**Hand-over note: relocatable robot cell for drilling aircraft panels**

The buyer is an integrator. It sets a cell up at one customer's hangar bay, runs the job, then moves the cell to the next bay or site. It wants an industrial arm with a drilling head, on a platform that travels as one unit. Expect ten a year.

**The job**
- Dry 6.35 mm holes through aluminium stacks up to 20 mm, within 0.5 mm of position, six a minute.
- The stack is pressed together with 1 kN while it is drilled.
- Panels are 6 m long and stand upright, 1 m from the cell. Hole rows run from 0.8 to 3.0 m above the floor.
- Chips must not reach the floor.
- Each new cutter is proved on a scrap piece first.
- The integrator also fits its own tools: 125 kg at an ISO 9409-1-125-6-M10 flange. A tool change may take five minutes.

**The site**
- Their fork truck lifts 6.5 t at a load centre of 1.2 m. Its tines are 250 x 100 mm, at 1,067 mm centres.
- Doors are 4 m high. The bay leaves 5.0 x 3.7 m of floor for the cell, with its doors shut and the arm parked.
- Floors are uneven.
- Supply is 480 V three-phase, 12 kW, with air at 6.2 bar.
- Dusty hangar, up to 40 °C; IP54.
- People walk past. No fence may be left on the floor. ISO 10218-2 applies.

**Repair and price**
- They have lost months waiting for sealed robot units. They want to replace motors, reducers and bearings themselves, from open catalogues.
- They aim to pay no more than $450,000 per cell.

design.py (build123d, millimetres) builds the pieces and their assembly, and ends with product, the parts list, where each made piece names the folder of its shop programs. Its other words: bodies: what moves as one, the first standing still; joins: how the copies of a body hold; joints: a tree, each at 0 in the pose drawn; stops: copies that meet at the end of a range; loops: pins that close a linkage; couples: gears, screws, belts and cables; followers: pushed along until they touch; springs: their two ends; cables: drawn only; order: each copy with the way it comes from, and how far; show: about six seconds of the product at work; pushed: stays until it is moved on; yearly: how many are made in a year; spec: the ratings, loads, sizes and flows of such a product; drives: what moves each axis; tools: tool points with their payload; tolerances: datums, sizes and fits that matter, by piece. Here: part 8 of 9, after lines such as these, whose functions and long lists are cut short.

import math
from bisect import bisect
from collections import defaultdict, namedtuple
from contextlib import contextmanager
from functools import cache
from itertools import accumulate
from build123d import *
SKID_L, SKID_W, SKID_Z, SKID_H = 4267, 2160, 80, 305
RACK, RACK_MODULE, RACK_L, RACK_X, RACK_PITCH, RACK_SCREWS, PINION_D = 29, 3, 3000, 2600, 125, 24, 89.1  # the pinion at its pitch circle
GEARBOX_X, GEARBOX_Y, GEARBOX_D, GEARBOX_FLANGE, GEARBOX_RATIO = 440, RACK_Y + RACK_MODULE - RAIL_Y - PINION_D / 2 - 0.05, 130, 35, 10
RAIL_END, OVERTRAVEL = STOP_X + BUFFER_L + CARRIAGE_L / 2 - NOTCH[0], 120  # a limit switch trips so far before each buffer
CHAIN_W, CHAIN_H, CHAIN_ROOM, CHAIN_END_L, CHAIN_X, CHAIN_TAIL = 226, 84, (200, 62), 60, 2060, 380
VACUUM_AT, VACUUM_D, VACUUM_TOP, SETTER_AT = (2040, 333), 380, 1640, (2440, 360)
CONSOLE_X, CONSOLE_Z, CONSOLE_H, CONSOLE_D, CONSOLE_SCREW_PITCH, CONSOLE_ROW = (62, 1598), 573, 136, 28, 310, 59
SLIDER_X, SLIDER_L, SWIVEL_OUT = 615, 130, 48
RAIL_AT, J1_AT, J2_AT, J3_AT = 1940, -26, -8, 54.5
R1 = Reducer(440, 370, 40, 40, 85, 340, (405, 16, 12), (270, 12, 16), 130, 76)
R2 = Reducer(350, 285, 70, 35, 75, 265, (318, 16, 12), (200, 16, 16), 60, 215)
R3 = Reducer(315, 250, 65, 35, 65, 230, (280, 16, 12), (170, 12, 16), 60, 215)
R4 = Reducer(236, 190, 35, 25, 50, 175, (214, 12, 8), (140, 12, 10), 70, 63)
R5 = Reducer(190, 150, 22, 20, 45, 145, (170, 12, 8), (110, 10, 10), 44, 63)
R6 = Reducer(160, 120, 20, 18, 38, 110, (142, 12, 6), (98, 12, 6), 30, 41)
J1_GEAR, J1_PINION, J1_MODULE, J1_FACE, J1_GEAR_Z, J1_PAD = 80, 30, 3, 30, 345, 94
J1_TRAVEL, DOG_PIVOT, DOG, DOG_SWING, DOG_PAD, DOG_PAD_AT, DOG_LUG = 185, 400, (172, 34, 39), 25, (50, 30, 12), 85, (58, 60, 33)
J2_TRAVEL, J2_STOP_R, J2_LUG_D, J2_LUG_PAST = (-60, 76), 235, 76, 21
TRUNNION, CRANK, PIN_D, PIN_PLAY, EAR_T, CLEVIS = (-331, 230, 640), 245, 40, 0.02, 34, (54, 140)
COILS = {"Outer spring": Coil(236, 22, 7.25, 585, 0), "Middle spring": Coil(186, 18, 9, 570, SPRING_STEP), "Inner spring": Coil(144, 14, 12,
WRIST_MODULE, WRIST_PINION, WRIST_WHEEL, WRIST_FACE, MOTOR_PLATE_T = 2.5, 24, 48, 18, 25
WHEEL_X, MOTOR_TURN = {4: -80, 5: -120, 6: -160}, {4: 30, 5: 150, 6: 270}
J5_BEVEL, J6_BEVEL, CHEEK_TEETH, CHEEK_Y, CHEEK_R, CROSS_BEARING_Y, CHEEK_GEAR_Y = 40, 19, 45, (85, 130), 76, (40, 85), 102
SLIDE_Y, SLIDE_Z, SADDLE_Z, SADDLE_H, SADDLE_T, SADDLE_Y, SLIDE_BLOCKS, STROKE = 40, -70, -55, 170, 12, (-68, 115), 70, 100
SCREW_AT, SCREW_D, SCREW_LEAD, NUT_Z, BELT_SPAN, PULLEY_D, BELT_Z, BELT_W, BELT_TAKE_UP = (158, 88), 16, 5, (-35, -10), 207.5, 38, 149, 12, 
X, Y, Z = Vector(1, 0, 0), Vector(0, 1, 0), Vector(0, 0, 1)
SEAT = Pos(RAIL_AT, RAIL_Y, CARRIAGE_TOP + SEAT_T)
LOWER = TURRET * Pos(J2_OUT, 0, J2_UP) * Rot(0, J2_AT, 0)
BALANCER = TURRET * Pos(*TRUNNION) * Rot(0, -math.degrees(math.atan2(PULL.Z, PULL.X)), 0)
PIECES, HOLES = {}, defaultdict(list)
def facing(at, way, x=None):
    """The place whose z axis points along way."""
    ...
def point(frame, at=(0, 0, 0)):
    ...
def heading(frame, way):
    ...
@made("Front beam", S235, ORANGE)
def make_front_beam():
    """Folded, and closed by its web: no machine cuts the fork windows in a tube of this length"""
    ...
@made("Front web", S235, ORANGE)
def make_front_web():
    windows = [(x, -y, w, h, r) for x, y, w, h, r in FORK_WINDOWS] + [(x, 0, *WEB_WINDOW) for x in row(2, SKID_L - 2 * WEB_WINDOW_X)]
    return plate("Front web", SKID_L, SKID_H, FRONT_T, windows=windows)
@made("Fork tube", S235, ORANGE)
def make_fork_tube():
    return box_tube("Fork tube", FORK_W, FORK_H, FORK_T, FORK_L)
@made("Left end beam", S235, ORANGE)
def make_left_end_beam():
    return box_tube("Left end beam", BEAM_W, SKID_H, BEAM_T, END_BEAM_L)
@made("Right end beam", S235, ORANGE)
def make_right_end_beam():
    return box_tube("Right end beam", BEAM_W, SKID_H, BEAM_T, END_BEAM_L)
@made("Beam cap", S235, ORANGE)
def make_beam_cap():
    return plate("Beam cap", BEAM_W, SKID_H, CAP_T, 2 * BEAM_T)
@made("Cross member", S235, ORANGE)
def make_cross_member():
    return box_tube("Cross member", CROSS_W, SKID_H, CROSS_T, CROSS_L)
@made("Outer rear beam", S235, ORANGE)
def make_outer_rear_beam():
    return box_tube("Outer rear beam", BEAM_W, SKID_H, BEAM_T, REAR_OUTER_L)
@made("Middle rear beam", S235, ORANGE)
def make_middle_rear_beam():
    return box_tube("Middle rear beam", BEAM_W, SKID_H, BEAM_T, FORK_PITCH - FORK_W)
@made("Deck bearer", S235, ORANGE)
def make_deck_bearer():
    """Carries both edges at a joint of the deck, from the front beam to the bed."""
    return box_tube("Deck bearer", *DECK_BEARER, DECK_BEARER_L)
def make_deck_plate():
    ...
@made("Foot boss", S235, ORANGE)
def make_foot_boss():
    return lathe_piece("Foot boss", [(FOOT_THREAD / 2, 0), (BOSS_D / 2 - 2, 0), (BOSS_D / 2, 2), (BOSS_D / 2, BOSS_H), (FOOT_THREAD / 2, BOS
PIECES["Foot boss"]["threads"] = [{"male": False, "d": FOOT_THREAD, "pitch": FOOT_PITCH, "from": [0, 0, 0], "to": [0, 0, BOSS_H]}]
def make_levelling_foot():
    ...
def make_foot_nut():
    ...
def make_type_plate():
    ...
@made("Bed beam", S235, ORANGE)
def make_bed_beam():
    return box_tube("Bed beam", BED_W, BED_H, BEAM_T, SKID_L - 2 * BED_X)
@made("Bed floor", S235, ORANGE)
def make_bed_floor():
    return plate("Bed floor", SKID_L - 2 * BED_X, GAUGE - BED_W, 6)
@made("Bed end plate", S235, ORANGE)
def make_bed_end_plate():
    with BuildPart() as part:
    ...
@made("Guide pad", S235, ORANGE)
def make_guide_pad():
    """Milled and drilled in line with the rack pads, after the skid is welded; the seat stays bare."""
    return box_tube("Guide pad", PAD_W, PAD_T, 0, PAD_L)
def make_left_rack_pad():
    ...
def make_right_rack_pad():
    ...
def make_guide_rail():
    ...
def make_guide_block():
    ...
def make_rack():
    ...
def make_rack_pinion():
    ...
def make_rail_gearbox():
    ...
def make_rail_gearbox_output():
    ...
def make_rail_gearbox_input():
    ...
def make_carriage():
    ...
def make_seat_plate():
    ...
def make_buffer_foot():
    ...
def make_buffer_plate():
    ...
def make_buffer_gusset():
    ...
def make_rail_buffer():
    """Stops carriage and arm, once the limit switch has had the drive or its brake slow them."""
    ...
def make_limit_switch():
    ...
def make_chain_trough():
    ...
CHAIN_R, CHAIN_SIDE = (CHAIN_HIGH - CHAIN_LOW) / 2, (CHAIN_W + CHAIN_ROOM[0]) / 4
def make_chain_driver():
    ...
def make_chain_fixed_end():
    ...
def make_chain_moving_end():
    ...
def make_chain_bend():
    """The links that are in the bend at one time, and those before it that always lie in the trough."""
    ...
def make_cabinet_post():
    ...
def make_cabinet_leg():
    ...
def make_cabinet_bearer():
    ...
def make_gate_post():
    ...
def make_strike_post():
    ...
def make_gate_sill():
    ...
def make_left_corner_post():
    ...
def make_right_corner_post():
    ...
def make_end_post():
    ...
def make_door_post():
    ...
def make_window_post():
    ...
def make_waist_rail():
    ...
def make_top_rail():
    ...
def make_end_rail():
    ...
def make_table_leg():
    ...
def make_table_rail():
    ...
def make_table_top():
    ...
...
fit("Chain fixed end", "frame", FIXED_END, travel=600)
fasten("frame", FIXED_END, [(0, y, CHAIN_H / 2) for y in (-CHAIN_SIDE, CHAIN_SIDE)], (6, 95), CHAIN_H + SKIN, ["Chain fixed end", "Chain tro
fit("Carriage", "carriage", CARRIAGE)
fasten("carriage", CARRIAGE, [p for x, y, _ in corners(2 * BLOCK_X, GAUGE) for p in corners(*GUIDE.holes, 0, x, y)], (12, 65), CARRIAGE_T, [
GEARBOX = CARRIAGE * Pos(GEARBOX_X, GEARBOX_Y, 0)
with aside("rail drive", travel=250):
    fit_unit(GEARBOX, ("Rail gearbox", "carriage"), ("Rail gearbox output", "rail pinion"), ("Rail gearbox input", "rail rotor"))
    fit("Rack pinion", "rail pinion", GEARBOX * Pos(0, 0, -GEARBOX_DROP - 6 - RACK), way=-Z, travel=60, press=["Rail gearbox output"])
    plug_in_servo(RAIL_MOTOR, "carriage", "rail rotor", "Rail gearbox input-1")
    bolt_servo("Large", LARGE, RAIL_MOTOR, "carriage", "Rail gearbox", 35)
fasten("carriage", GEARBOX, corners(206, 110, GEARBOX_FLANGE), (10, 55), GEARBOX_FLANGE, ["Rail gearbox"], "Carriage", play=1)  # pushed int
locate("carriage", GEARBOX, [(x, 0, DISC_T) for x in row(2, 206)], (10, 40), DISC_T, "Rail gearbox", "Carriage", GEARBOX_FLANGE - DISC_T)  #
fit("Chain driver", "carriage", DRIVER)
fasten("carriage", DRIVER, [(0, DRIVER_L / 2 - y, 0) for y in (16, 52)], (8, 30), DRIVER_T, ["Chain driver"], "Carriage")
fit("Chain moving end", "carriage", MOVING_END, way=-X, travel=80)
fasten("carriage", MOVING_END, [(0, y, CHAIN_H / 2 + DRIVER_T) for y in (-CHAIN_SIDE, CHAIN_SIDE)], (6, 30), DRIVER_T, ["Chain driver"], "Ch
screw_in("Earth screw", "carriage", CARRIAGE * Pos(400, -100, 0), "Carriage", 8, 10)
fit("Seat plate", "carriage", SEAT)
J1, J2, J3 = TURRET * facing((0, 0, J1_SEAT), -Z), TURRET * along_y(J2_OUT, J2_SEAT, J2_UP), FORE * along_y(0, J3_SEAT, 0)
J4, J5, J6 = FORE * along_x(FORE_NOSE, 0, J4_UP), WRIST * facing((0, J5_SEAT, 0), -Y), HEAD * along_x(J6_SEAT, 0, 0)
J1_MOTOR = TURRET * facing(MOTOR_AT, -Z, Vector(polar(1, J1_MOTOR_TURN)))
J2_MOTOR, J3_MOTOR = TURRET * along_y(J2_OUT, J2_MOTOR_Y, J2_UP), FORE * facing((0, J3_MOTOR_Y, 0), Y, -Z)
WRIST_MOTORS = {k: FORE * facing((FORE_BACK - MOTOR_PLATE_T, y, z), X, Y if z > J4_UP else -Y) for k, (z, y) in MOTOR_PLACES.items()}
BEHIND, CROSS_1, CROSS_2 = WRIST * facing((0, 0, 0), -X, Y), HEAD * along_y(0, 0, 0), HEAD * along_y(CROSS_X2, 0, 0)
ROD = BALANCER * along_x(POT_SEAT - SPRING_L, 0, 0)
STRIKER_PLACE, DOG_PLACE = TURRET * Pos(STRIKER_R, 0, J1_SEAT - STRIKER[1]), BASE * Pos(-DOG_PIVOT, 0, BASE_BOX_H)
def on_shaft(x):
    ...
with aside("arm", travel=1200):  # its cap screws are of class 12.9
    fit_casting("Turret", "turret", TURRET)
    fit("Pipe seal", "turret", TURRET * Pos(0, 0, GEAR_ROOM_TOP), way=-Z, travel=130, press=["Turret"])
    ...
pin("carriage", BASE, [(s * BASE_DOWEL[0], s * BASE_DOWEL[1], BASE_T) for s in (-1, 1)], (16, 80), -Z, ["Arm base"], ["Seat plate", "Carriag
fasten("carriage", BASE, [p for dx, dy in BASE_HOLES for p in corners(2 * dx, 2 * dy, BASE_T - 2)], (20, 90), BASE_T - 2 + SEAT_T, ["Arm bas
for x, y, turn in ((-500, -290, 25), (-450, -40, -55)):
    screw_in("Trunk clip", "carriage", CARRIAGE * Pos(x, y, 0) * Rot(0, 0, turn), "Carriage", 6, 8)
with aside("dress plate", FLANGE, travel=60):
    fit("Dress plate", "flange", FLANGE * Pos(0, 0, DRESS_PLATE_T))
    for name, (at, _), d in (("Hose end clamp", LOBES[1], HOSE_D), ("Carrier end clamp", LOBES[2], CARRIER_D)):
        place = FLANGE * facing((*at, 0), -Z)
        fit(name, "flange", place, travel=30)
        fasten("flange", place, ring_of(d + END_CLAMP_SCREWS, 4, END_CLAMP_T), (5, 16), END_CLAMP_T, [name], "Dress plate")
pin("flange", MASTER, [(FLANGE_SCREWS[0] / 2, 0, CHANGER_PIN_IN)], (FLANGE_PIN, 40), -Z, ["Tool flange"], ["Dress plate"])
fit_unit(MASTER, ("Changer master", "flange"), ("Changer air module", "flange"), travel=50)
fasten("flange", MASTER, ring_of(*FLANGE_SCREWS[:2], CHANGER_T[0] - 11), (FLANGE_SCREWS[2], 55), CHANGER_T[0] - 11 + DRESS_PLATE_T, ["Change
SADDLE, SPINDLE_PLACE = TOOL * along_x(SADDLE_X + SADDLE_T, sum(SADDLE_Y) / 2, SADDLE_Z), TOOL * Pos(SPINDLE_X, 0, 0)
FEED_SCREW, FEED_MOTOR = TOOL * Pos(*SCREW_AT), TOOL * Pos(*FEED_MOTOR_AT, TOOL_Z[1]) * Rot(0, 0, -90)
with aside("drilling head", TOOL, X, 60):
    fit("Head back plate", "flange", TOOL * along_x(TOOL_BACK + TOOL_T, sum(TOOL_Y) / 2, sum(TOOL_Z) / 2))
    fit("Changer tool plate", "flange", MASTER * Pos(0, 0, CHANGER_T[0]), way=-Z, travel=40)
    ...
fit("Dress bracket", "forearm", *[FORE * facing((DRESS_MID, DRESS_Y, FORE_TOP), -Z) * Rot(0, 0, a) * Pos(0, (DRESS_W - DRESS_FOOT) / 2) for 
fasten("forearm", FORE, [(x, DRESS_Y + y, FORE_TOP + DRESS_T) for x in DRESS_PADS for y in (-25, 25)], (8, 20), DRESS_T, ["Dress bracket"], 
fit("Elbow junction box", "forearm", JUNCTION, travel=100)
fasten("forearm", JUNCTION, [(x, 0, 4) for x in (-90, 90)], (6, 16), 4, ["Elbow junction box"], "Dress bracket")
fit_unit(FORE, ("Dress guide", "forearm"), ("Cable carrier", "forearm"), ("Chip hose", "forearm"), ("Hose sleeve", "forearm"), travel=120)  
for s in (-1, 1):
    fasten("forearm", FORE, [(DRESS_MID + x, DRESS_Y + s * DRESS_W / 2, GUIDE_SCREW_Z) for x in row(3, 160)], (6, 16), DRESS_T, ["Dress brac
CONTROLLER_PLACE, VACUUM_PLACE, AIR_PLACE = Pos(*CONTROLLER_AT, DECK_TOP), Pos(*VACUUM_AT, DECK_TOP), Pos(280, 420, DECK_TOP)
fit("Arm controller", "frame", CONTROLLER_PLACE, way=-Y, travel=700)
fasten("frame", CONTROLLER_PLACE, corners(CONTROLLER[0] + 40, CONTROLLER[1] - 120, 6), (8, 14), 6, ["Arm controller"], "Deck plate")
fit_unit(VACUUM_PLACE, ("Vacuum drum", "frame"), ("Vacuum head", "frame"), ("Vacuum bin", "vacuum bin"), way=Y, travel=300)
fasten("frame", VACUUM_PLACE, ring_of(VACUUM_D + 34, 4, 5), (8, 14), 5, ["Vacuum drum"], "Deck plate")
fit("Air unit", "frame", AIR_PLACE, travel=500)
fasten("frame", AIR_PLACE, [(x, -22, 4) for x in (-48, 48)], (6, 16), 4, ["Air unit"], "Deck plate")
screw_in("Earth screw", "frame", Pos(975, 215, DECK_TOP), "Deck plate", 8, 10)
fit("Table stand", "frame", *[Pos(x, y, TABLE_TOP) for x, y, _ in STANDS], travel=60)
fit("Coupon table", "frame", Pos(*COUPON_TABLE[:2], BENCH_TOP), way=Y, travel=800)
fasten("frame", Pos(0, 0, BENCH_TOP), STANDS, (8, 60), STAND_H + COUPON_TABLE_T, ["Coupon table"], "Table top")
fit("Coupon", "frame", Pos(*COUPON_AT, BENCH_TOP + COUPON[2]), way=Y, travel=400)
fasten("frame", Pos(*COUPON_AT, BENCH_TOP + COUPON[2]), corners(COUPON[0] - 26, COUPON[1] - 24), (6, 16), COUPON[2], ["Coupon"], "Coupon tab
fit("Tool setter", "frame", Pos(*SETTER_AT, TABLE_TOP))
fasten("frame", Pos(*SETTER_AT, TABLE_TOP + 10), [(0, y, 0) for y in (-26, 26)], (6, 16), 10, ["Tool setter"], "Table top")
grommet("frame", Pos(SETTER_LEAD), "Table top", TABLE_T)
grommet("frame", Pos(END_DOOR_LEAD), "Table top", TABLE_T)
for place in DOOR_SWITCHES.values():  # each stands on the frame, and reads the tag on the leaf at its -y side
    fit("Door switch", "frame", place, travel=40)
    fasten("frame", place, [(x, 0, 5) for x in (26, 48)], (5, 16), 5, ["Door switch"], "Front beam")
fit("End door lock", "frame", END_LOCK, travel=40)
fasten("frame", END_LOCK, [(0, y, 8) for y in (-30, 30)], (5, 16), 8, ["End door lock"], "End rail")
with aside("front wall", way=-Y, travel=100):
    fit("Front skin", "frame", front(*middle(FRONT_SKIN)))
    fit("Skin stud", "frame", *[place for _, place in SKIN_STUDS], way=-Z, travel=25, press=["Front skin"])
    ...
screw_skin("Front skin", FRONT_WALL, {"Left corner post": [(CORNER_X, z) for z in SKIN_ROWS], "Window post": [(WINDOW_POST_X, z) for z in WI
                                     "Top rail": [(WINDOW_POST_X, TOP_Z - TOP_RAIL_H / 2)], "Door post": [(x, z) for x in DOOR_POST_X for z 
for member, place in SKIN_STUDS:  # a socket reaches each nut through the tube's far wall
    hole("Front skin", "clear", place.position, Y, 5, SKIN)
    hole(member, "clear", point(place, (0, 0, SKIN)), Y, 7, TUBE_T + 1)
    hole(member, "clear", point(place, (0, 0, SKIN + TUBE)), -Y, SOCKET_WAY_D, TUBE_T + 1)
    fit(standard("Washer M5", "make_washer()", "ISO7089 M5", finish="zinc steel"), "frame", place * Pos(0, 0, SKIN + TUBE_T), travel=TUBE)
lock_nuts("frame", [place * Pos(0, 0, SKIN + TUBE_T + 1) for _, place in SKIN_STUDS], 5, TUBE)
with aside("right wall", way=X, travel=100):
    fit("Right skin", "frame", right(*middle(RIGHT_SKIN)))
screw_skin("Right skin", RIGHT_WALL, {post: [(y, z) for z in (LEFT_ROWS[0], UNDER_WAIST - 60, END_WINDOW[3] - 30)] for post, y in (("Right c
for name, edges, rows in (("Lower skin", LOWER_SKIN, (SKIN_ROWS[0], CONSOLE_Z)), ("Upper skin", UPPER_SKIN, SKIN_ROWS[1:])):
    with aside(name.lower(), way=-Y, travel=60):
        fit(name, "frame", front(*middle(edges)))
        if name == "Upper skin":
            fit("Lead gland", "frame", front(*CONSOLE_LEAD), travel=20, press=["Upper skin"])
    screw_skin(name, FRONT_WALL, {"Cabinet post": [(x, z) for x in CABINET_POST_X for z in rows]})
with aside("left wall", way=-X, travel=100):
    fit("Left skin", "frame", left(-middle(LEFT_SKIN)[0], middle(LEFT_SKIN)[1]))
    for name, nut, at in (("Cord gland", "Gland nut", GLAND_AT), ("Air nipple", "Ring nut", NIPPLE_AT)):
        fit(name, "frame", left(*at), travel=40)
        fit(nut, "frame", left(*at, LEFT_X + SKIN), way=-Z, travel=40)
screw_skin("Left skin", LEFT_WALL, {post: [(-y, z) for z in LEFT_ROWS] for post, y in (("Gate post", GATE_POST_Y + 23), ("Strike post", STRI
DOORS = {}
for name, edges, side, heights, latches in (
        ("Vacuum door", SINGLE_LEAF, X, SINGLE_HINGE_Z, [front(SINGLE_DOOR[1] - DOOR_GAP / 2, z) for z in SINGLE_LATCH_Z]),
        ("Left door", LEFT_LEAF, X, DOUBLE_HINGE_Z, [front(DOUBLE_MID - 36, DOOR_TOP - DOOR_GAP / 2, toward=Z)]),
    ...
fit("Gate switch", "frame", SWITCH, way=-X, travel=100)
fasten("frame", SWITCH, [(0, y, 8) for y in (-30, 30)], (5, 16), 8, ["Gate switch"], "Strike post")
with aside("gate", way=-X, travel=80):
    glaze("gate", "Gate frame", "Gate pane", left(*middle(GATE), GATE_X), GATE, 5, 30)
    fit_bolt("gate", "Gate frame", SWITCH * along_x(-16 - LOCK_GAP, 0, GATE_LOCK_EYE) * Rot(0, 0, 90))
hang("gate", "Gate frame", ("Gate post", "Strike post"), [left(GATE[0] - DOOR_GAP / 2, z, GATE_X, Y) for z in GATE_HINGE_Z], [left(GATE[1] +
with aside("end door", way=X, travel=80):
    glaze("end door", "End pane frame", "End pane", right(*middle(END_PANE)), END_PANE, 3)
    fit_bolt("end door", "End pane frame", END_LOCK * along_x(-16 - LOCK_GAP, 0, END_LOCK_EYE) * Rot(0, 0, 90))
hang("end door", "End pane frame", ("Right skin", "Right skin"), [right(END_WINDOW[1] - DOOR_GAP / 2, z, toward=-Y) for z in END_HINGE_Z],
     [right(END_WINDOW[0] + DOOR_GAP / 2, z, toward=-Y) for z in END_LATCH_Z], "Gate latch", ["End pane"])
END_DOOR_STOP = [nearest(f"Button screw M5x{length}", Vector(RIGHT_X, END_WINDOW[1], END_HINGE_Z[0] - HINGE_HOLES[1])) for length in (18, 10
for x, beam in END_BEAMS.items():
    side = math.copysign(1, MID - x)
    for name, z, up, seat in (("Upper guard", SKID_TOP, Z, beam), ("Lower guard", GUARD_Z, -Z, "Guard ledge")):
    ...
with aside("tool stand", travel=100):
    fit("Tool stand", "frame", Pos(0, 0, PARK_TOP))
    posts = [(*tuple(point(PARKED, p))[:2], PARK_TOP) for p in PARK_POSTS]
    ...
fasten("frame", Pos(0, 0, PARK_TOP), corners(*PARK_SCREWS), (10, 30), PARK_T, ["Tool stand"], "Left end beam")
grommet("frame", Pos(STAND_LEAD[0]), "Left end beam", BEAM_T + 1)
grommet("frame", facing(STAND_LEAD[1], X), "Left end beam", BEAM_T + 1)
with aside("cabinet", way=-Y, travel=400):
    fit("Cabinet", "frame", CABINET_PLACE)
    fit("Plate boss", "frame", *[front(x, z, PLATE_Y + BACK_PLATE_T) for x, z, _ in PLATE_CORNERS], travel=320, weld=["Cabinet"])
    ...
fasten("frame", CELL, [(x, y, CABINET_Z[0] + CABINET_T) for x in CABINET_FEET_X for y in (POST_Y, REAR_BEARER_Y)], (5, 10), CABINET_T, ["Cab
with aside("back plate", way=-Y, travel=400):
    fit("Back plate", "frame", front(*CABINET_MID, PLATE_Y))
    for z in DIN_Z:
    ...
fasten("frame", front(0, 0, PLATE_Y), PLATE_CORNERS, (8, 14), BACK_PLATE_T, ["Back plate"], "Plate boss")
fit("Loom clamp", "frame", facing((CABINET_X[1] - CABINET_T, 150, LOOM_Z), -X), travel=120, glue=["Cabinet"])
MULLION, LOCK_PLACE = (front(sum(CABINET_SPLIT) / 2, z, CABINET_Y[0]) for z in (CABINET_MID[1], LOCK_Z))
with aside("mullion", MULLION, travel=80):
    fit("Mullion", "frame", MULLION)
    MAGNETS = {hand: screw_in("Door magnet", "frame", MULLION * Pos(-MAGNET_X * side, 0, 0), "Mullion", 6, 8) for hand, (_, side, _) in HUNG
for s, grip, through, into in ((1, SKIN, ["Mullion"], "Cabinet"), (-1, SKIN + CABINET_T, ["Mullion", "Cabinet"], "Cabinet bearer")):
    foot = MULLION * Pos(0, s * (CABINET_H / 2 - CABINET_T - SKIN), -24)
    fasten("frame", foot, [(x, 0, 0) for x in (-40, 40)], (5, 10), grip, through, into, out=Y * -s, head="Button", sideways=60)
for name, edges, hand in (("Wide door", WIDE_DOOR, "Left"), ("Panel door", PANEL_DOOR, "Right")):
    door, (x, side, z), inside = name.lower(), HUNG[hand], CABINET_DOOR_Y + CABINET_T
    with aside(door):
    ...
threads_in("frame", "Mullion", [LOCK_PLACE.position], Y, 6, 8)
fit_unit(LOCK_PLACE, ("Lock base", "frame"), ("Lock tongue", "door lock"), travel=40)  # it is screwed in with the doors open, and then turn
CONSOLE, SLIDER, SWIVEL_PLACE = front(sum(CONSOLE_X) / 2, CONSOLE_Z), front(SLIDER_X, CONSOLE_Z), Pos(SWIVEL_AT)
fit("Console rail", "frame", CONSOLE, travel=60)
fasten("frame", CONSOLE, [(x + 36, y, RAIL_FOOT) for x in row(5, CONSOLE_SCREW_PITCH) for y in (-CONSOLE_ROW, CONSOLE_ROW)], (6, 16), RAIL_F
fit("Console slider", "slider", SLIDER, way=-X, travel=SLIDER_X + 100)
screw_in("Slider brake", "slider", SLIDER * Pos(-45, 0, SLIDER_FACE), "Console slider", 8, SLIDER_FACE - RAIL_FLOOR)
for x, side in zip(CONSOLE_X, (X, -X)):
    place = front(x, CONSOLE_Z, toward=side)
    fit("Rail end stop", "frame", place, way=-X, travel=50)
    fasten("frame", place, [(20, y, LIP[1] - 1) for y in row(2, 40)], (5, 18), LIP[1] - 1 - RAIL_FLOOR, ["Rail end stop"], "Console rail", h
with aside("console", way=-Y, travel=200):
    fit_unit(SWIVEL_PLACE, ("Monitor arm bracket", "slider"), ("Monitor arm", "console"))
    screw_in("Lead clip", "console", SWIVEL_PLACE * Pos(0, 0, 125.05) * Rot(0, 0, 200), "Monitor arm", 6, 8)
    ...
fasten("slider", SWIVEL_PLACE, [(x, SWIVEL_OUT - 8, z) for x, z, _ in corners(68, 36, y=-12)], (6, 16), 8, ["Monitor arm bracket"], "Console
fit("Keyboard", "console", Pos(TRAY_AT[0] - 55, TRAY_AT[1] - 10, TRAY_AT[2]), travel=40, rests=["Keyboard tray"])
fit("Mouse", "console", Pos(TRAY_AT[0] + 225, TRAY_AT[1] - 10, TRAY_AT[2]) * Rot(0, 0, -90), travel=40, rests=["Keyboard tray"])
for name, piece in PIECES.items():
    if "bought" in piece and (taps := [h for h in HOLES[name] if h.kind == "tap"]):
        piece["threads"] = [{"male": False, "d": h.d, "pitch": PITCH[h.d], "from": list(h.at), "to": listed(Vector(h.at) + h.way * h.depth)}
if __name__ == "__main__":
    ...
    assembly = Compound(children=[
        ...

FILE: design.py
        AT["Left rack pad"][0] * make_left_rack_pad(),  # Left rack pad-1
        AT["Right rack pad"][0] * make_right_rack_pad(),  # Right rack pad-1
        *[at * make_deck_plate() for at in AT["Deck plate"]],  # Deck plate
        AT["Chain trough"][0] * make_chain_trough(),  # Chain trough-1
        *[at * make_cabinet_post() for at in AT["Cabinet post"]],  # Cabinet post
        *[at * make_cabinet_leg() for at in AT["Cabinet leg"]],  # Cabinet leg
        AT["Left corner post"][0] * make_left_corner_post(),  # Left corner post-1
        *[at * make_cabinet_bearer() for at in AT["Cabinet bearer"]],  # Cabinet bearer
        AT["Gate post"][0] * make_gate_post(),  # Gate post-1
        AT["Strike post"][0] * make_strike_post(),  # Strike post-1
        AT["Gate sill"][0] * make_gate_sill(),  # Gate sill-1
        AT["Right corner post"][0] * make_right_corner_post(),  # Right corner post-1
        AT["End post"][0] * make_end_post(),  # End post-1
        *[at * make_door_post() for at in AT["Door post"]],  # Door post
        AT["Waist rail"][0] * make_waist_rail(),  # Waist rail-1
        AT["Window post"][0] * make_window_post(),  # Window post-1
        AT["Top rail"][0] * make_top_rail(),  # Top rail-1
        *[at * make_end_rail() for at in AT["End rail"]],  # End rail
        *[at * make_table_leg() for at in AT["Table leg"]],  # Table leg
        AT["Table rail"][0] * make_table_rail(),  # Table rail-1
        AT["Table top"][0] * make_table_top(),  # Table top-1
        *[at * make_levelling_foot() for at in AT["Levelling foot"]],  # Levelling foot
        *[at * make_foot_nut() for at in AT["Foot nut"]],  # Foot nut
        *[at * make_type_plate() for at in AT["Type plate"]],  # Type plate
        *[at * make_guide_rail() for at in AT["Guide rail"]],  # Guide rail
        *[at * make_cap_screw(12, 35) for at in AT["Cap screw M12x35 with thread lock"]],  # Cap screw M12x35 with thread lock
        *[at * make_guide_block() for at in AT["Guide block"]],  # Guide block
        AT["Rack"][0] * make_rack(),  # Rack-1
        *[at * make_cap_screw(8, 35) for at in AT["Cap screw M8x35 with thread lock"]],  # Cap screw M8x35 with thread lock
        *[at * make_buffer_foot() for at in AT["Buffer foot"]],  # Buffer foot
        *[at * make_buffer_plate() for at in AT["Buffer plate"]],  # Buffer plate
        *[at * make_buffer_gusset() for at in AT["Buffer gusset"]],  # Buffer gusset
        *[at * make_rail_buffer() for at in AT["Rail buffer"]],  # Rail buffer
        *[at * make_dowel(12, 32) for at in AT["Dowel 12x32"]],  # Dowel 12x32
        *[at * make_limit_switch() for at in AT["Limit switch"]],  # Limit switch
        *[at * make_cap_screw(5, 16) for at in AT["Cap screw M5x16 with thread lock"]],  # Cap screw M5x16 with thread lock
        AT["Chain bend"][0] * make_chain_bend(),  # Chain bend-1
        AT["Chain fixed end"][0] * make_chain_fixed_end(),  # Chain fixed end-1
        *[at * make_cap_screw(6, 95) for at in AT["Cap screw M6x95 with thread lock"]],  # Cap screw M6x95 with thread lock
        AT["Carriage"][0] * make_carriage(),  # Carriage-1
        *[at * make_cap_screw(12, 65) for at in AT["Cap screw M12x65 with thread lock"]],  # Cap screw M12x65 with thread lock
        AT["Rail gearbox"][0] * make_rail_gearbox(),  # Rail gearbox-1
        AT["Rail gearbox output"][0] * make_rail_gearbox_output(),  # Rail gearbox output-1
        AT["Rail gearbox input"][0] * make_rail_gearbox_input(),  # Rail gearbox input-1
        AT["Rack pinion"][0] * make_rack_pinion(),  # Rack pinion-1
        *[at * make_large_motor() for at in AT["Large motor"]],  # Large motor
        *[at * make_large_rotor() for at in AT["Large rotor"]],  # Large rotor
        *[at * make_large_encoder() for at in AT["Large encoder"]],  # Large encoder
        *[at * make_cap_screw(10, 55) for at in AT["Cap screw M10x55 with thread lock"]],  # Cap screw M10x55 with thread lock
        *[at * make_dowel(10, 40) for at in AT["Dowel 10x40"]],  # Dowel 10x40
        *[at * make_diamond_pin(10, 40, 26) for at in AT["Diamond pin 10x40"]],  # Diamond pin 10x40
        AT["Chain driver"][0] * make_chain_driver(),  # Chain driver-1
        *[at * make_cap_screw(8, 30) for at in AT["Cap screw M8x30 with thread lock"]],  # Cap screw M8x30 with thread lock
        AT["Chain moving end"][0] * make_chain_moving_end(),  # Chain moving end-1
        *[at * make_cap_screw(6, 30) for at in AT["Cap screw M6x30 with thread lock"]],  # Cap screw M6x30 with thread lock
        *[at * make_earth_screw() for at in AT["Earth screw"]],  # Earth screw
        AT["Seat plate"][0] * make_seat_plate(),  # Seat plate-1
        AT["Turret"][0] * make_turret(),  # Turret-1
        *[at * make_set_screw(8, 10) for at in AT["Set screw M8x10 with thread lock"]],  # Set screw M8x10 with thread lock
        AT["Pipe seal"][0] * make_pipe_seal(),  # Pipe seal-1
        AT["O-ring 374x3"][0] * make_o_ring(374, 3),  # O-ring 374x3-1
        AT["J1 reducer case"][0] * make_j1_reducer_case(),  # J1 reducer case-1
        AT["J1 reducer output"][0] * make_j1_reducer_output(),  # J1 reducer output-1
        AT["J1 reducer input"][0] * make_j1_reducer_input(),  # J1 reducer input-1
        AT["J1 gear"][0] * make_j1_gear(),  # J1 gear-1
        *[at * make_cap_screw(6, 35) for at in AT["Cap screw M6x35 with thread lock"]],  # Cap screw M6x35 with thread lock
        AT["Stop pin"][0] * make_stop_pin(),  # Stop pin-1
        AT["O-ring 220x3"][0] * make_o_ring(220, 3),  # O-ring 220x3-1
        AT["Arm base"][0] * make_arm_base(),  # Arm base-1
        *[at * make_cap_screw(16, 60) for at in AT["Cap screw M16x60 with thread lock"]],  # Cap screw M16x60 with thread lock
        AT["Cable pipe"][0] * make_cable_pipe(),  # Cable pipe-1
        *[at * make_pipe_liner() for at in AT["Pipe liner"]],  # Pipe liner
        AT["Base loom clamp"][0] * make_base_loom_clamp(),  # Base loom clamp-1
        *[at * make_cap_screw(6, 16) for at in AT["Cap screw M6x16 with thread lock"]],  # Cap screw M6x16 with thread lock
        AT["Turret loom clamp"][0] * make_turret_loom_clamp(),  # Turret loom clamp-1
        AT["Trunk grommet"][0] * make_trunk_grommet(),  # Trunk grommet-1
        *[at * make_dog_buffer() for at in AT["Dog buffer"]],  # Dog buffer
        AT["Stop dog"][0] * make_stop_dog(),  # Stop dog-1
        AT["Dog screw"][0] * make_dog_screw(),  # Dog screw-1
        AT["Connector plate"][0] * make_connector_plate(),  # Connector plate-1

        *[at * make_base_connector() for at in AT["Base connector"]],  # Base connector
        *[at * make_cap_screw(4, 10) for at in AT["Cap screw M4x10 with thread lock"]],  # Cap screw M4x10 with thread lock
        *[at * make_grommet() for at in AT["Grommet"]],  # Grommet
        AT["Encoder battery"][0] * make_encoder_battery(),  # Encoder battery-1
        *[at * make_o_ring(117, 2) for at in AT["O-ring 117x2"]],  # O-ring 117x2
        AT["J1 pinion"][0] * make_j1_pinion(),  # J1 pinion-1
        AT["Hose swivel"][0] * make_hose_swivel(),  # Hose swivel-1
        *[at * make_servo_cable_clip() for at in AT["Servo cable clip"]],  # Servo cable clip
        AT["O-ring 289x3"][0] * make_o_ring(289, 3),  # O-ring 289x3-1
        AT["J2 reducer case"][0] * make_j2_reducer_case(),  # J2 reducer case-1
        AT["J2 reducer output"][0] * make_j2_reducer_output(),  # J2 reducer output-1
        AT["J2 reducer input"][0] * make_j2_reducer_input(),  # J2 reducer input-1
        AT["Lower arm"][0] * make_lower_arm(),  # Lower arm-1
        AT["Core plug"][0] * make_core_plug(),  # Core plug-1
        *[at * make_stop_block() for at in AT["Stop block"]],  # Stop block
        *[at * make_dowel(12, 40) for at in AT["Dowel 12x40"]],  # Dowel 12x40
        *[at * make_cap_screw(10, 30) for at in AT["Cap screw M10x30 with thread lock"]],  # Cap screw M10x30 with thread lock
        AT["Balancer pot"][0] * make_balancer_pot(),  # Balancer pot-1
        AT["Rod bush"][0] * make_rod_bush(),  # Rod bush-1
        *[at * make_trunnion_bearing() for at in AT["Trunnion bearing"]],  # Trunnion bearing
        AT["Outer spring"][0] * make_outer_spring(),  # Outer spring-1
        AT["Middle spring"][0] * make_middle_spring(),  # Middle spring-1
        AT["Inner spring"][0] * make_inner_spring(),  # Inner spring-1
        AT["Balancer rod"][0] * make_balancer_rod(),  # Balancer rod-1
        AT["Spring plate"][0] * make_spring_plate(),  # Spring plate-1
        AT["Cap screw M20x50 with thread lock"][0] * make_cap_screw(20, 50),  # Cap screw M20x50 with thread lock-1
        AT["Rod end"][0] * make_rod_end(),  # Rod end-1
        AT["Balancer lid"][0] * make_balancer_lid(),  # Balancer lid-1
        AT["Jack screw"][0] * make_jack_screw(),  # Jack screw-1
        *[at * make_trunnion_pin() for at in AT["Trunnion pin"]],  # Trunnion pin
        AT["Crank pin"][0] * make_crank_pin(),  # Crank pin-1
        AT["Forearm"][0] * make_forearm(),  # Forearm-1
        AT["O-ring 254x3"][0] * make_o_ring(254, 3),  # O-ring 254x3-1
        AT["J3 reducer case"][0] * make_j3_reducer_case(),  # J3 reducer case-1
        AT["J3 reducer output"][0] * make_j3_reducer_output(),  # J3 reducer output-1
        AT["J3 reducer input"][0] * make_j3_reducer_input(),  # J3 reducer input-1
        *[at * make_cap_screw(12, 40) for at in AT["Cap screw M12x40 with thread lock"]],  # Cap screw M12x40 with thread lock
        AT["J4 seal"][0] * make_j4_seal(),  # J4 seal-1
        AT["O-ring 193x2"][0] * make_o_ring(193, 2),  # O-ring 193x2-1
        AT["Wrist housing"][0] * make_wrist_housing(),  # Wrist housing-1
        AT["Cheek seal"][0] * make_cheek_seal(),  # Cheek seal-1
        AT["Neck sleeve"][0] * make_neck_sleeve(),  # Neck sleeve-1
        AT["Neck bearing inner"][0] * make_neck_bearing_inner(),  # Neck bearing inner-1
        AT["Neck bearing outer"][0] * make_neck_bearing_outer(),  # Neck bearing outer-1
        AT["Neck ring nut"][0] * make_neck_ring_nut(),  # Neck ring nut-1
        AT["J5 bevel pinion"][0] * make_j5_bevel_pinion(),  # J5 bevel pinion-1
        AT["Nose bearing inner"][0] * make_nose_bearing_inner(),  # Nose bearing inner-1
        AT["Nose bearing outer"][0] * make_nose_bearing_outer(),  # Nose bearing outer-1
        AT["Nose ring nut"][0] * make_nose_ring_nut(),  # Nose ring nut-1
        AT["J6 bevel pinion"][0] * make_j6_bevel_pinion(),  # J6 bevel pinion-1
        AT["Nose shim"][0] * make_nose_shim(),  # Nose shim-1
        AT["Nose lock nut"][0] * make_nose_lock_nut(),  # Nose lock nut-1
        AT["Neck shim"][0] * make_neck_shim(),  # Neck shim-1
        AT["Neck lock nut"][0] * make_neck_lock_nut(),  # Neck lock nut-1
        AT["J4 reducer case"][0] * make_j4_reducer_case(),  # J4 reducer case-1
        AT["J4 reducer output"][0] * make_j4_reducer_output(),  # J4 reducer output-1
        AT["J4 reducer input"][0] * make_j4_reducer_input(),  # J4 reducer input-1
        AT["J5 shaft seal"][0] * make_j5_shaft_seal(),  # J5 shaft seal-1
        *[at * make_cap_screw(10, 100) for at in AT["Cap screw M10x100 with thread lock"]],  # Cap screw M10x100 with thread lock
        *[at * make_cap_screw(8, 45) for at in AT["Cap screw M8x45 with thread lock"]],  # Cap screw M8x45 with thread lock
        AT["O-ring 153x2"][0] * make_o_ring(153, 2),  # O-ring 153x2-1
        AT["J5 reducer case"][0] * make_j5_reducer_case(),  # J5 reducer case-1
        AT["J5 reducer output"][0] * make_j5_reducer_output(),  # J5 reducer output-1
        AT["J5 reducer input"][0] * make_j5_reducer_input(),  # J5 reducer input-1
        AT["J5 bevel wheel"][0] * make_j5_bevel_wheel(),  # J5 bevel wheel-1
        *[at * make_cap_screw(8, 60) for at in AT["Cap screw M8x60 with thread lock"]],  # Cap screw M8x60 with thread lock
        AT["Wrist head"][0] * make_wrist_head(),  # Wrist head-1
        AT["Seal washer"][0] * make_seal_washer(),  # Seal washer-1
        AT["J6 bevel shaft"][0] * make_j6_bevel_shaft(),  # J6 bevel shaft-1
        *[at * make_small_bearing_inner() for at in AT["Small bearing inner"]],  # Small bearing inner
        *[at * make_small_bearing_outer() for at in AT["Small bearing outer"]],  # Small bearing outer
        *[at * make_bearing_spacer() for at in AT["Bearing spacer"]],  # Bearing spacer
        *[at * make_cheek_gear() for at in AT["Cheek gear"]],  # Cheek gear
        *[at * make_dowel(6, 36) for at in AT["Dowel 6x36"]],  # Dowel 6x36
        AT["O-ring 123x2"][0] * make_o_ring(123, 2),  # O-ring 123x2-1
        AT["J6 reducer case"][0] * make_j6_reducer_case(),  # J6 reducer case-1
        AT["J6 reducer output"][0] * make_j6_reducer_output(),  # J6 reducer output-1
        AT["J6 reducer input"][0] * make_j6_reducer_input(),  # J6 reducer input-1
        AT["J6 bevel wheel"][0] * make_j6_bevel_wheel(),  # J6 bevel wheel-1
        AT["Cap screw M5x45 with thread lock"][0] * make_cap_screw(5, 45),  # Cap screw M5x45 with thread lock-1
        AT["Tool flange"][0] * make_tool_flange(),  # Tool flange-1
        *[at * make_cap_screw(6, 20) for at in AT["Cap screw M6x20 with thread lock"]],  # Cap screw M6x20 with thread lock
        *[at * make_cap_screw(10, 45) for at in AT["Cap screw M10x45 with thread lock"]],  # Cap screw M10x45 with thread lock
        AT["J6 cross shaft"][0] * make_j6_cross_shaft(),  # J6 cross shaft-1
        *[at * make_cheek_shim() for at in AT["Cheek shim"]],  # Cheek shim
        *[at * make_thrust_bearing() for at in AT["Thrust bearing"]],  # Thrust bearing
        AT["Cheek gasket"][0] * make_cheek_gasket(),  # Cheek gasket-1
        *[at * make_gasket_stop() for at in AT["Gasket stop"]],  # Gasket stop
        AT["Cheek cover"][0] * make_cheek_cover(),  # Cheek cover-1
        *[at * make_set_screw(6, 10) for at in AT["Set screw M6x10 with thread lock"]],  # Set screw M6x10 with thread lock
        AT["Dowel 25x50"][0] * make_dowel(25, 50),  # Dowel 25x50-1
        AT["Dowel 25x90"][0] * make_dowel(25, 90),  # Dowel 25x90-1
        AT["J4 wheel"][0] * make_j4_wheel(),  # J4 wheel-1
        AT["J4 needle bearing"][0] * make_j4_needle_bearing(),  # J4 needle bearing-1
        AT["Shaft bearing inner"][0] * make_shaft_bearing_inner(),  # Shaft bearing inner-1
        AT["Shaft bearing outer"][0] * make_shaft_bearing_outer(),  # Shaft bearing outer-1
        AT["J4 shaft"][0] * make_j4_shaft(),  # J4 shaft-1
        AT["J4 steady"][0] * make_j4_steady(),  # J4 steady-1
        *[at * make_dowel(6, 12) for at in AT["Dowel 6x12"]],  # Dowel 6x12
        AT["J5 wheel"][0] * make_j5_wheel(),  # J5 wheel-1
        AT["J5 needle bearing"][0] * make_j5_needle_bearing(),  # J5 needle bearing-1
        AT["J5 shaft"][0] * make_j5_shaft(),  # J5 shaft-1
        AT["J5 steady"][0] * make_j5_steady(),  # J5 steady-1
        AT["J6 shaft seal"][0] * make_j6_shaft_seal(),  # J6 shaft seal-1
        AT["Wheel thrust bearing"][0] * make_wheel_thrust_bearing(),  # Wheel thrust bearing-1
        AT["J6 wheel"][0] * make_j6_wheel(),  # J6 wheel-1
        AT["J6 shaft"][0] * make_j6_shaft(),  # J6 shaft-1
        AT["Gear case gasket"][0] * make_gear_case_gasket(),  # Gear case gasket-1
        AT["Motor plate"][0] * make_motor_plate(),  # Motor plate-1
        AT["Tail bearing inner"][0] * make_tail_bearing_inner(),  # Tail bearing inner-1
        AT["Tail bearing outer"][0] * make_tail_bearing_outer(),  # Tail bearing outer-1
        *[at * make_cap_screw(8, 40) for at in AT["Cap screw M8x40 with thread lock"]],  # Cap screw M8x40 with thread lock
        *[at * make_wrist_motor() for at in AT["Wrist motor"]],  # Wrist motor
        *[at * make_wrist_rotor() for at in AT["Wrist rotor"]],  # Wrist rotor
        *[at * make_wrist_encoder() for at in AT["Wrist encoder"]],  # Wrist encoder
        AT["J4 pinion"][0] * make_j4_pinion(),  # J4 pinion-1
        *[at * make_pinion_needle_bearing() for at in AT["Pinion needle bearing"]],  # Pinion needle bearing
        AT["J5 pinion"][0] * make_j5_pinion(),  # J5 pinion-1
        AT["J6 pinion"][0] * make_j6_pinion(),  # J6 pinion-1
        *[at * make_arm_cover() for at in AT["Arm cover"]],  # Arm cover
        *[at * make_loom_grommet() for at in AT["Loom grommet"]],  # Loom grommet
        *[at * make_clinch_nut(6) for at in AT["Clinch nut M6"]],  # Clinch nut M6
        *[at * make_hose_clip() for at in AT["Hose clip"]],  # Hose clip
        *[at * make_dowel(16, 80) for at in AT["Dowel 16x80"]],  # Dowel 16x80
        *[at * make_cap_screw(20, 90) for at in AT["Cap screw M20x90 with thread lock"]],  # Cap screw M20x90 with thread lock
        *[at * make_trunk_clip() for at in AT["Trunk clip"]],  # Trunk clip
        AT["Dress plate"][0] * make_dress_plate(),  # Dress plate-1
        AT["Hose end clamp"][0] * make_hose_end_clamp(),  # Hose end clamp-1
        AT["Carrier end clamp"][0] * make_carrier_end_clamp(),  # Carrier end clamp-1
        AT["Changer master"][0] * make_changer_master(),  # Changer master-1
        AT["Changer air module"][0] * make_changer_air_module(),  # Changer air module-1
        AT["Head back plate"][0] * make_head_back_plate(),  # Head back plate-1
        AT["Changer tool plate"][0] * make_changer_tool_plate(),  # Changer tool plate-1
        *[at * make_cap_screw(8, 20) for at in AT["Cap screw M8x20 with thread lock"]],  # Cap screw M8x20 with thread lock
        AT["Dowel 8x24"][0] * make_dowel(8, 24),  # Dowel 8x24-1

        AT["Diamond pin 8x24"][0] * make_diamond_pin(8, 24, 14),  # Diamond pin 8x24-1
        *[at * make_feed_rail() for at in AT["Feed rail"]],  # Feed rail
        *[at * make_cap_screw(4, 16) for at in AT["Cap screw M4x16 with thread lock"]],  # Cap screw M4x16 with thread lock
        *[at * make_feed_block() for at in AT["Feed block"]],  # Feed block
        AT["Saddle"][0] * make_saddle(),  # Saddle-1
        AT["Nut block"][0] * make_nut_block(),  # Nut block-1
        *[at * make_cap_screw(4, 12) for at in AT["Cap screw M4x12 with thread lock"]],  # Cap screw M4x12 with thread lock
        AT["Spindle"][0] * make_spindle(),  # Spindle-1
        AT["Spindle rotor"][0] * make_spindle_rotor(),  # Spindle rotor-1
        AT["Drill bit"][0] * make_drill_bit(),  # Drill bit-1
        *[at * make_head_cheek() for at in AT["Head cheek"]],  # Head cheek
        AT["Head top plate"][0] * make_head_top_plate(),  # Head top plate-1
        *[at * make_feed_buffer() for at in AT["Feed buffer"]],  # Feed buffer
        AT["Feed motor"][0] * make_feed_motor(),  # Feed motor-1
        AT["Feed rotor"][0] * make_feed_rotor(),  # Feed rotor-1
        AT["Feed encoder"][0] * make_feed_encoder(),  # Feed encoder-1
        *[at * make_cap_screw(4, 30) for at in AT["Cap screw M4x30 with thread lock"]],  # Cap screw M4x30 with thread lock
        *[at * make_wide_washer() for at in AT["Wide washer"]],  # Wide washer
        *[at * make_lock_nut(4) for at in AT["Lock nut M4"]],  # Lock nut M4
        AT["Ball screw"][0] * make_ball_screw(),  # Ball screw-1
        AT["Ball nut"][0] * make_ball_nut(),  # Ball nut-1
        AT["Screw bearing"][0] * make_screw_bearing(),  # Screw bearing-1
        *[at * make_feed_pulley() for at in AT["Feed pulley"]],  # Feed pulley
        *[at * make_set_screw(4, 8) for at in AT["Set screw M4x8 with thread lock"]],  # Set screw M4x8 with thread lock
        AT["Feed belt"][0] * make_feed_belt(),  # Feed belt-1
        AT["Belt guard"][0] * make_belt_guard(),  # Belt guard-1
        AT["Pressure foot"][0] * make_pressure_foot(),  # Pressure foot-1
        AT["Load cell"][0] * make_load_cell(),  # Load cell-1
        *[at * make_cap_screw(4, 20) for at in AT["Cap screw M4x20 with thread lock"]],  # Cap screw M4x20 with thread lock
        AT["Nose piece"][0] * make_nose_piece(),  # Nose piece-1
        AT["Hose tail"][0] * make_hose_tail(),  # Hose tail-1
        AT["Camera"][0] * make_camera(),  # Camera-1
        *[at * make_distance_sensor() for at in AT["Distance sensor"]],  # Distance sensor
        *[at * make_sensor_nut() for at in AT["Sensor nut"]],  # Sensor nut
        AT["Head node"][0] * make_head_node(),  # Head node-1
        *[at * make_gate_actuator() for at in AT["Gate actuator"]],  # Gate actuator
        *[at * make_board_spacer() for at in AT["Board spacer"]],  # Board spacer
        AT["Sensor board"][0] * make_sensor_board(),  # Sensor board-1
        *[at * make_cap_screw(3, 16) for at in AT["Cap screw M3x16 with thread lock"]],  # Cap screw M3x16 with thread lock
        AT["Board cover"][0] * make_board_cover(),  # Board cover-1
        *[at * make_dress_bracket() for at in AT["Dress bracket"]],  # Dress bracket
        AT["Elbow junction box"][0] * make_elbow_junction_box(),  # Elbow junction box-1
        AT["Dress guide"][0] * make_dress_guide(),  # Dress guide-1
        AT["Cable carrier"][0] * make_cable_carrier(),  # Cable carrier-1
        AT["Chip hose"][0] * make_chip_hose(),  # Chip hose-1
        AT["Hose sleeve"][0] * make_hose_sleeve(),  # Hose sleeve-1
        AT["Arm controller"][0] * make_arm_controller(),  # Arm controller-1
        *[at * make_cap_screw(8, 14) for at in AT["Cap screw M8x14 with thread lock"]],  # Cap screw M8x14 with thread lock
        AT["Vacuum drum"][0] * make_vacuum_drum(),  # Vacuum drum-1
        AT["Vacuum head"][0] * make_vacuum_head(),  # Vacuum head-1
        AT["Vacuum bin"][0] * make_vacuum_bin(),  # Vacuum bin-1
        AT["Air unit"][0] * make_air_unit(),  # Air unit-1
        *[at * make_table_stand() for at in AT["Table stand"]],  # Table stand
        AT["Coupon table"][0] * make_coupon_table(),  # Coupon table-1
        AT["Coupon"][0] * make_coupon(),  # Coupon-1
        AT["Tool setter"][0] * make_tool_setter(),  # Tool setter-1
        *[at * make_door_switch() for at in AT["Door switch"]],  # Door switch
        AT["End door lock"][0] * make_end_door_lock(),  # End door lock-1
        AT["Front skin"][0] * make_front_skin(),  # Front skin-1
        *[at * make_skin_stud() for at in AT["Skin stud"]],  # Skin stud
        AT["Left pane"][0] * make_left_pane(),  # Left pane-1
        *[at * make_pane_standoff() for at in AT["Pane standoff"]],  # Pane standoff
        *[at * make_flange_screw(5, 8) for at in AT["Flange screw M5x8"]],  # Flange screw M5x8
        AT["Right pane"][0] * make_right_pane(),  # Right pane-1
        *[at * make_handle() for at in AT["Handle"]],  # Handle
        *[at * make_button_screw(8, 20) for at in AT["Button screw M8x20"]],  # Button screw M8x20
        *[at * make_button_screw(5, 10) for at in AT["Button screw M5x10"]],  # Button screw M5x10
        *[at * make_washer() for at in AT["Washer M5"]],  # Washer M5
        *[at * make_lock_nut(5) for at in AT["Lock nut M5"]],  # Lock nut M5
        AT["Right skin"][0] * make_right_skin(),  # Right skin-1
        AT["Lower skin"][0] * make_lower_skin(),  # Lower skin-1
        AT["Upper skin"][0] * make_upper_skin(),  # Upper skin-1
        AT["Lead gland"][0] * make_lead_gland(),  # Lead gland-1
        AT["Left skin"][0] * make_left_skin(),  # Left skin-1
        AT["Cord gland"][0] * make_cord_gland(),  # Cord gland-1
        AT["Gland nut"][0] * make_gland_nut(),  # Gland nut-1
        AT["Air nipple"][0] * make_air_nipple(),  # Air nipple-1
        *[at * make_ring_nut() for at in AT["Ring nut"]],  # Ring nut
        AT["Vacuum door"][0] * make_vacuum_door(),  # Vacuum door-1
        *[at * make_hinge_fixed_leaf() for at in AT["Hinge fixed leaf"]],  # Hinge fixed leaf
        *[at * make_hinge_moving_leaf() for at in AT["Hinge moving leaf"]],  # Hinge moving leaf
        *[at * make_clinch_nut(5) for at in AT["Clinch nut M5"]],  # Clinch nut M5
        *[at * make_latch_keeper() for at in AT["Latch keeper"]],  # Latch keeper
        *[at * make_latch() for at in AT["Latch"]],  # Latch
        AT["Left door"][0] * make_left_door(),  # Left door-1
        AT["Right door"][0] * make_right_door(),  # Right door-1
        AT["Gate switch"][0] * make_gate_switch(),  # Gate switch-1
        AT["Gate frame"][0] * make_gate_frame(),  # Gate frame-1
        AT["Gate pane"][0] * make_gate_pane(),  # Gate pane-1
        *[at * make_pane_sleeve() for at in AT["Pane sleeve"]],  # Pane sleeve
        *[at * make_flange_screw(5, 14) for at in AT["Flange screw M5x14"]],  # Flange screw M5x14
        *[at * make_lock_bolt() for at in AT["Lock bolt"]],  # Lock bolt
        *[at * make_button_screw(5, 18) for at in AT["Button screw M5x18"]],  # Button screw M5x18
        *[at * make_gate_latch_keeper() for at in AT["Gate latch keeper"]],  # Gate latch keeper
        *[at * make_gate_latch() for at in AT["Gate latch"]],  # Gate latch
        *[at * make_cap_screw(5, 25) for at in AT["Cap screw M5x25 with thread lock"]],  # Cap screw M5x25 with thread lock
        AT["End pane frame"][0] * make_end_pane_frame(),  # End pane frame-1
        AT["End pane"][0] * make_end_pane(),  # End pane-1
        *[at * make_upper_guard() for at in AT["Upper guard"]],  # Upper guard
        *[at * make_guard_bumper() for at in AT["Guard bumper"]],  # Guard bumper
        *[at * make_lower_guard() for at in AT["Lower guard"]],  # Lower guard
        *[at * make_junction_cover() for at in AT["Junction cover"]],  # Junction cover
        *[at * make_safety_scanner() for at in AT["Safety scanner"]],  # Safety scanner
        *[at * make_scanner_window() for at in AT["Scanner window"]],  # Scanner window
        *[at * make_scanner_bracket() for at in AT["Scanner bracket"]],  # Scanner bracket
        AT["Tool stand"][0] * make_tool_stand(),  # Tool stand-1
        *[at * make_stand_post() for at in AT["Stand post"]],  # Stand post
        AT["Cabinet"][0] * make_cabinet(),  # Cabinet-1
        *[at * make_plate_boss() for at in AT["Plate boss"]],  # Plate boss
        *[at * make_cabinet_corner() for at in AT["Cabinet corner"]],  # Cabinet corner
        AT["Wide door rim"][0] * make_wide_door_rim(),  # Wide door rim-1
        AT["Panel door rim"][0] * make_panel_door_rim(),  # Panel door rim-1
        *[at * make_left_hinge_pin() for at in AT["Left hinge pin"]],  # Left hinge pin
        *[at * make_earth_stud() for at in AT["Earth stud"]],  # Earth stud
        *[at * make_right_hinge_pin() for at in AT["Right hinge pin"]],  # Right hinge pin
        AT["Floor grommet"][0] * make_floor_grommet(),  # Floor grommet-1
        *[at * make_outlet_vent() for at in AT["Outlet vent"]],  # Outlet vent
        AT["Rear fan"][0] * make_rear_fan(),  # Rear fan-1
        AT["Filter fan"][0] * make_filter_fan(),  # Filter fan-1
        AT["Pendant connector"][0] * make_pendant_connector(),  # Pendant connector-1
        *[at * make_cap_screw(4, 8) for at in AT["Cap screw M4x8 with thread lock"]],  # Cap screw M4x8 with thread lock
        AT["Data socket"][0] * make_data_socket(),  # Data socket-1
        AT["Back plate"][0] * make_back_plate(),  # Back plate-1
        *[at * make_din_rail() for at in AT["DIN rail"]],  # DIN rail
        *[at * make_breaker() for at in AT["Breaker"]],  # Breaker
        *[at * make_branch_breaker() for at in AT["Branch breaker"]],  # Branch breaker
        *[at * make_contactor() for at in AT["Contactor"]],  # Contactor
        AT["Power supply"][0] * make_power_supply(),  # Power supply-1
        AT["Fuse module"][0] * make_fuse_module(),  # Fuse module-1
        AT["Safety controller"][0] * make_safety_controller(),  # Safety controller-1
        AT["Network switch"][0] * make_network_switch(),  # Network switch-1
        *[at * make_terminal_strip() for at in AT["Terminal strip"]],  # Terminal strip
        AT["Feed breaker"][0] * make_feed_breaker(),  # Feed breaker-1
        AT["Distribution block"][0] * make_distribution_block(),  # Distribution block-1
        AT["Rail amplifier"][0] * make_rail_amplifier(),  # Rail amplifier-1
        AT["Feed amplifier"][0] * make_feed_amplifier(),  # Feed amplifier-1
        AT["Spindle inverter"][0] * make_spindle_inverter(),  # Spindle inverter-1
        *[at * make_braking_resistor() for at in AT["Braking resistor"]],  # Braking resistor
        AT["Vision computer"][0] * make_vision_computer(),  # Vision computer-1
        *[at * make_loom_clamp() for at in AT["Loom clamp"]],  # Loom clamp
        AT["Mullion"][0] * make_mullion(),  # Mullion-1
        *[at * make_door_magnet() for at in AT["Door magnet"]],  # Door magnet
        AT["Wide door"][0] * make_wide_door(),  # Wide door-1

        *[at * make_left_hinge_cap() for at in AT["Left hinge cap"]],  # Left hinge cap
        AT["Wide door seal"][0] * make_wide_door_seal(),  # Wide door seal-1
        AT["Panel door"][0] * make_panel_door(),  # Panel door-1
        *[at * make_right_hinge_cap() for at in AT["Right hinge cap"]],  # Right hinge cap
        AT["Panel door seal"][0] * make_panel_door_seal(),  # Panel door seal-1
        AT["Touch panel"][0] * make_touch_panel(),  # Touch panel-1
        AT["Touch screen"][0] * make_touch_screen(),  # Touch screen-1
        AT["Isolator"][0] * make_isolator(),  # Isolator-1
        AT["Service port"][0] * make_service_port(),  # Service port-1
        AT["Stop collar"][0] * make_stop_collar(),  # Stop collar-1
        AT["Emergency stop"][0] * make_emergency_stop(),  # Emergency stop-1
        AT["Reset button"][0] * make_reset_button(),  # Reset button-1
        AT["Lock base"][0] * make_lock_base(),  # Lock base-1
        AT["Lock tongue"][0] * make_lock_tongue(),  # Lock tongue-1
        AT["Console rail"][0] * make_console_rail(),  # Console rail-1
        AT["Console slider"][0] * make_console_slider(),  # Console slider-1
        AT["Slider brake"][0] * make_slider_brake(),  # Slider brake-1
        *[at * make_rail_end_stop() for at in AT["Rail end stop"]],  # Rail end stop
        AT["Monitor arm bracket"][0] * make_monitor_arm_bracket(),  # Monitor arm bracket-1
        AT["Monitor arm"][0] * make_monitor_arm(),  # Monitor arm-1
        AT["Lead clip"][0] * make_lead_clip(),  # Lead clip-1
        AT["Keyboard tray"][0] * make_keyboard_tray(),  # Keyboard tray-1
        *[at * make_tray_stud() for at in AT["Tray stud"]],  # Tray stud
        AT["Monitor"][0] * make_monitor(),  # Monitor-1
        AT["Keyboard"][0] * make_keyboard(),  # Keyboard-1
        AT["Mouse"][0] * make_mouse(),  # Mouse-1
    ])


# ================================================================ how it moves
def joint(name, kind, on, moves, place, span=None, **more):
    return {"name": name, "type": kind, "on": on, "moves": moves, "at": listed(place.position), "axis": listed(heading(place, Z)), **({"range": list(span)} if span else {}), **more}


def spins(name, on, place):
    return joint(name, "hinge", on, name, place)


def couple(follows, drive, ratio, *between, **more):
    return {"follows": follows, "drive": drive, "ratio": ratio, "between": list(between), **more}


def drive(name, kind, k, rated, peak, speed, **more):
    return {"joint": name, "by": [f"{kind} motor-{k}", f"{kind} rotor-{k}"], "rated": rated, "peak": peak, "speed": speed, "brake": True, **more}


UP = Rot(180, 0, 0)
RAIL_RANGE = (RAIL_END - RAIL_AT, SKID_L - RAIL_END - RAIL_AT)
SLIDER_RANGE = (CONSOLE_X[0] + END_STOP_L + SLIDER_L / 2 - SLIDER_X, CONSOLE_X[1] - END_STOP_L - SLIDER_L / 2 - SLIDER_X)
FACING_WORK, J5_AT = 90 - J1_AT, -(J2_AT + J3_AT)
OPENS = {"vacuum door": (172, "Handle-2", "Console rail-1"), "left door": (172, "Left door-1", "Handle-2"), "right door": (176, "Handle-4", "Front skin-1"),
         "gate": (170.8, "Gate pane-1", "Pendant connector-1"), "end door": (181.2, *END_DOOR_STOP),
         "wide door": (192.9, "Wide door-1", "Filter fan-1"), "panel door": (98.2, "Panel door-1", "Front skin-1")}
CLEAR_OF = {"wide door": {"door lock": 90, "console slide": SLIDER_RANGE[1]}, "panel door": {"door lock": 90, "console slide": SLIDER_RANGE[0]}}

# Each axis has its whole range. The controller narrows them in the poses where the arm or its tool would meet the cell, the balancer or the forearm,
# and bars the last 15 degrees of J3 over the back, where the dress pack would meet the J2 motor.
JOINTS = [
    joint("rail", "slide", "frame", "carriage", SEAT * ON_X, RAIL_RANGE, after={"J3": -45}),  # the parked arm first lifts out of the enclosure
    joint("chain bend", "slide", "frame", "chain bend", BEND * Pos(-CHAIN_TAIL / 2, 0, -CHAIN_R - CHAIN_H / 2) * ON_X, [end / 2 for end in RAIL_RANGE], lifts_off=True),  # it only lies in its trough
    spins("rail pinion", "carriage", GEARBOX), spins("rail rotor", "carriage", GEARBOX),
    joint("J1", "hinge", "carriage", "turret", J1 * UP, (FACING_WORK - J1_TRAVEL, FACING_WORK + J1_TRAVEL)),
    joint("stop dog", "hinge", "carriage", "stop dog", DOG_PLACE, (-DOG_SWING, DOG_SWING)),
    spins("J1 input", "turret", J1 * UP), spins("J1 rotor", "turret", J1_MOTOR * UP),
    joint("J2", "hinge", "turret", "lower arm", J2, [end - J2_AT for end in J2_TRAVEL]), spins("J2 rotor", "turret", J2_MOTOR),
    joint("balancer swing", "hinge", "turret", "balancer", BALANCER * ON_Y), joint("balancer stroke", "slide", "balancer", "balancer rod", BALANCER * ON_X),
    joint("J3", "hinge", "lower arm", "forearm", J3, (-225 - J3_AT, 76 - J3_AT)), spins("J3 rotor", "forearm", J3_MOTOR),
    joint("J4", "hinge", "forearm", "wrist", J4, (-360, 360)),
    *[spins(f"J{k} shaft", "forearm", on_shaft(WHEEL_X[k])) for k in (4, 5, 6)], *[spins(f"J{k} rotor", "forearm", place) for k, place in WRIST_MOTORS.items()],
    joint("J5", "hinge", "wrist", "head", J5 * UP, (-125 - J5_AT, 125 - J5_AT)), spins("J5 input", "wrist", J5 * UP),
    joint("J6", "hinge", "head", "flange", J6, (-360, 360)), spins("J6 input", "head", J6),
    spins("J6 bevel shaft", "head", CROSS_2 * Pos(0, 0, CROSS_BEARING_Y[1])), spins("J6 cross shaft", "head", CROSS_1 * Pos(0, 0, CROSS_BEARING_Y[1])),
    joint("feed", "slide", "flange", "feed", SPINDLE_PLACE * UP, (0, STROKE)),
    spins("feed screw", "flange", FEED_SCREW * Pos(0, 0, PLATE_TOP)), spins("feed rotor", "flange", FEED_MOTOR), spins("spindle", "feed", SPINDLE_PLACE * UP),
    *[joint(name, "hinge", "frame", name, place, (0, OPENS[name][0]), holds_by=catch, **({"after": CLEAR_OF[name], "lifts_off": True} if name in CLEAR_OF else {})) for name, (place, catch) in DOORS.items()],
    joint("vacuum bin", "slide", "frame", "vacuum bin", VACUUM_PLACE * facing((0, 0, BIN_Z[0]), -Y), (0, VACUUM_D), comes_out=True, holds_by="hand", after={"vacuum door": 120}),
    joint("door lock", "hinge", "frame", "door lock", LOCK_PLACE, (0, 90), holds_by=["Lock tongue-1", "Lock base-1"]),
    joint("console slide", "slide", "frame", "slider", SLIDER * ON_X, SLIDER_RANGE, holds_by=["Slider brake-1", "Console rail-1"]),
    joint("console swivel", "hinge", "slider", "console", SWIVEL_PLACE, SWIVEL, holds_by=["Monitor arm-1", "Monitor arm bracket-1"])]

# J4 also turns the inputs of J5 and J6, and J5 that of J6; the controller adds these turns, and each couple has only its own axis
COUPLES = [
    couple("rail pinion", "rail", -360 / (math.pi * PINION_D), "Rack pinion-1", "Rack-1", unit=True),
    {"follows": "chain bend", "drive": "rail", "ratio": 0.5, "cable": True},
    couple("rail rotor", "rail pinion", GEARBOX_RATIO, "Rail gearbox input-1", "Rail gearbox output-1", unit=True),
    *[couple(follower, f"J{k}", sign * r.ratio, f"J{k} reducer input-1", f"J{k} reducer output-1", unit=True) for k, r, follower, sign in (
        (1, R1, "J1 input", 1), (2, R2, "J2 rotor", 1), (3, R3, "J3 rotor", -1), (4, R4, "J4 shaft", -1), (5, R5, "J5 input", -1), (6, R6, "J6 input", 1))],
    couple("J1 rotor", "J1 input", -J1_GEAR / J1_PINION, "J1 pinion-1", "J1 gear-1"),
    couple("J5 shaft", "J5 input", -1, "J5 bevel pinion-1", "J5 bevel wheel-1", unit=True),
    couple("J6 bevel shaft", "J6 input", -1, "J6 bevel shaft-1", "J6 bevel wheel-1", unit=True),
    couple("J6 cross shaft", "J6 bevel shaft", -1, "Cheek gear-2", "Cheek gear-1"),
    couple("J6 shaft", "J6 cross shaft", 1, "J6 bevel pinion-1", "J6 cross shaft-1", unit=True),
    *[couple(f"J{k} rotor", f"J{k} shaft", -WRIST_WHEEL / WRIST_PINION, f"J{k} pinion-1", f"J{k} wheel-1") for k in (4, 5, 6)],
    couple("feed screw", "feed", 360 / SCREW_LEAD, "Ball screw-1", "Ball nut-1", unit=True),
    {"follows": "feed rotor", "drive": "feed screw", "between": ["Feed pulley-2", "Feed pulley-1"], "belt": "Feed belt-1"}]

product = {
    "name": "Relocatable aerospace drilling robot cell",
    "yearly": 10,
    "pieces": PIECES,
    "bodies": BODIES,
    "joins": JOINS,
    "joints": JOINTS,
    "couples": COUPLES,
    "followers": [{"joint": "stop dog", "between": ["Stop dog-1", "Stop pin-1"], "pushed": True}],
    "loops": [{"between": ["balancer rod", "lower arm"], "at": listed(point(LOWER, (-CRANK, TRUNNION[1], 0))), "axis": listed(heading(LOWER, Y))}],
    "springs": [{"copy": name + "-1", "from": ["balancer", listed(PLACE[name + "-1"].position)], "to": ["balancer rod", listed(point(ROD, (0, 0, c.raised)))]} for name, c in COILS.items()],
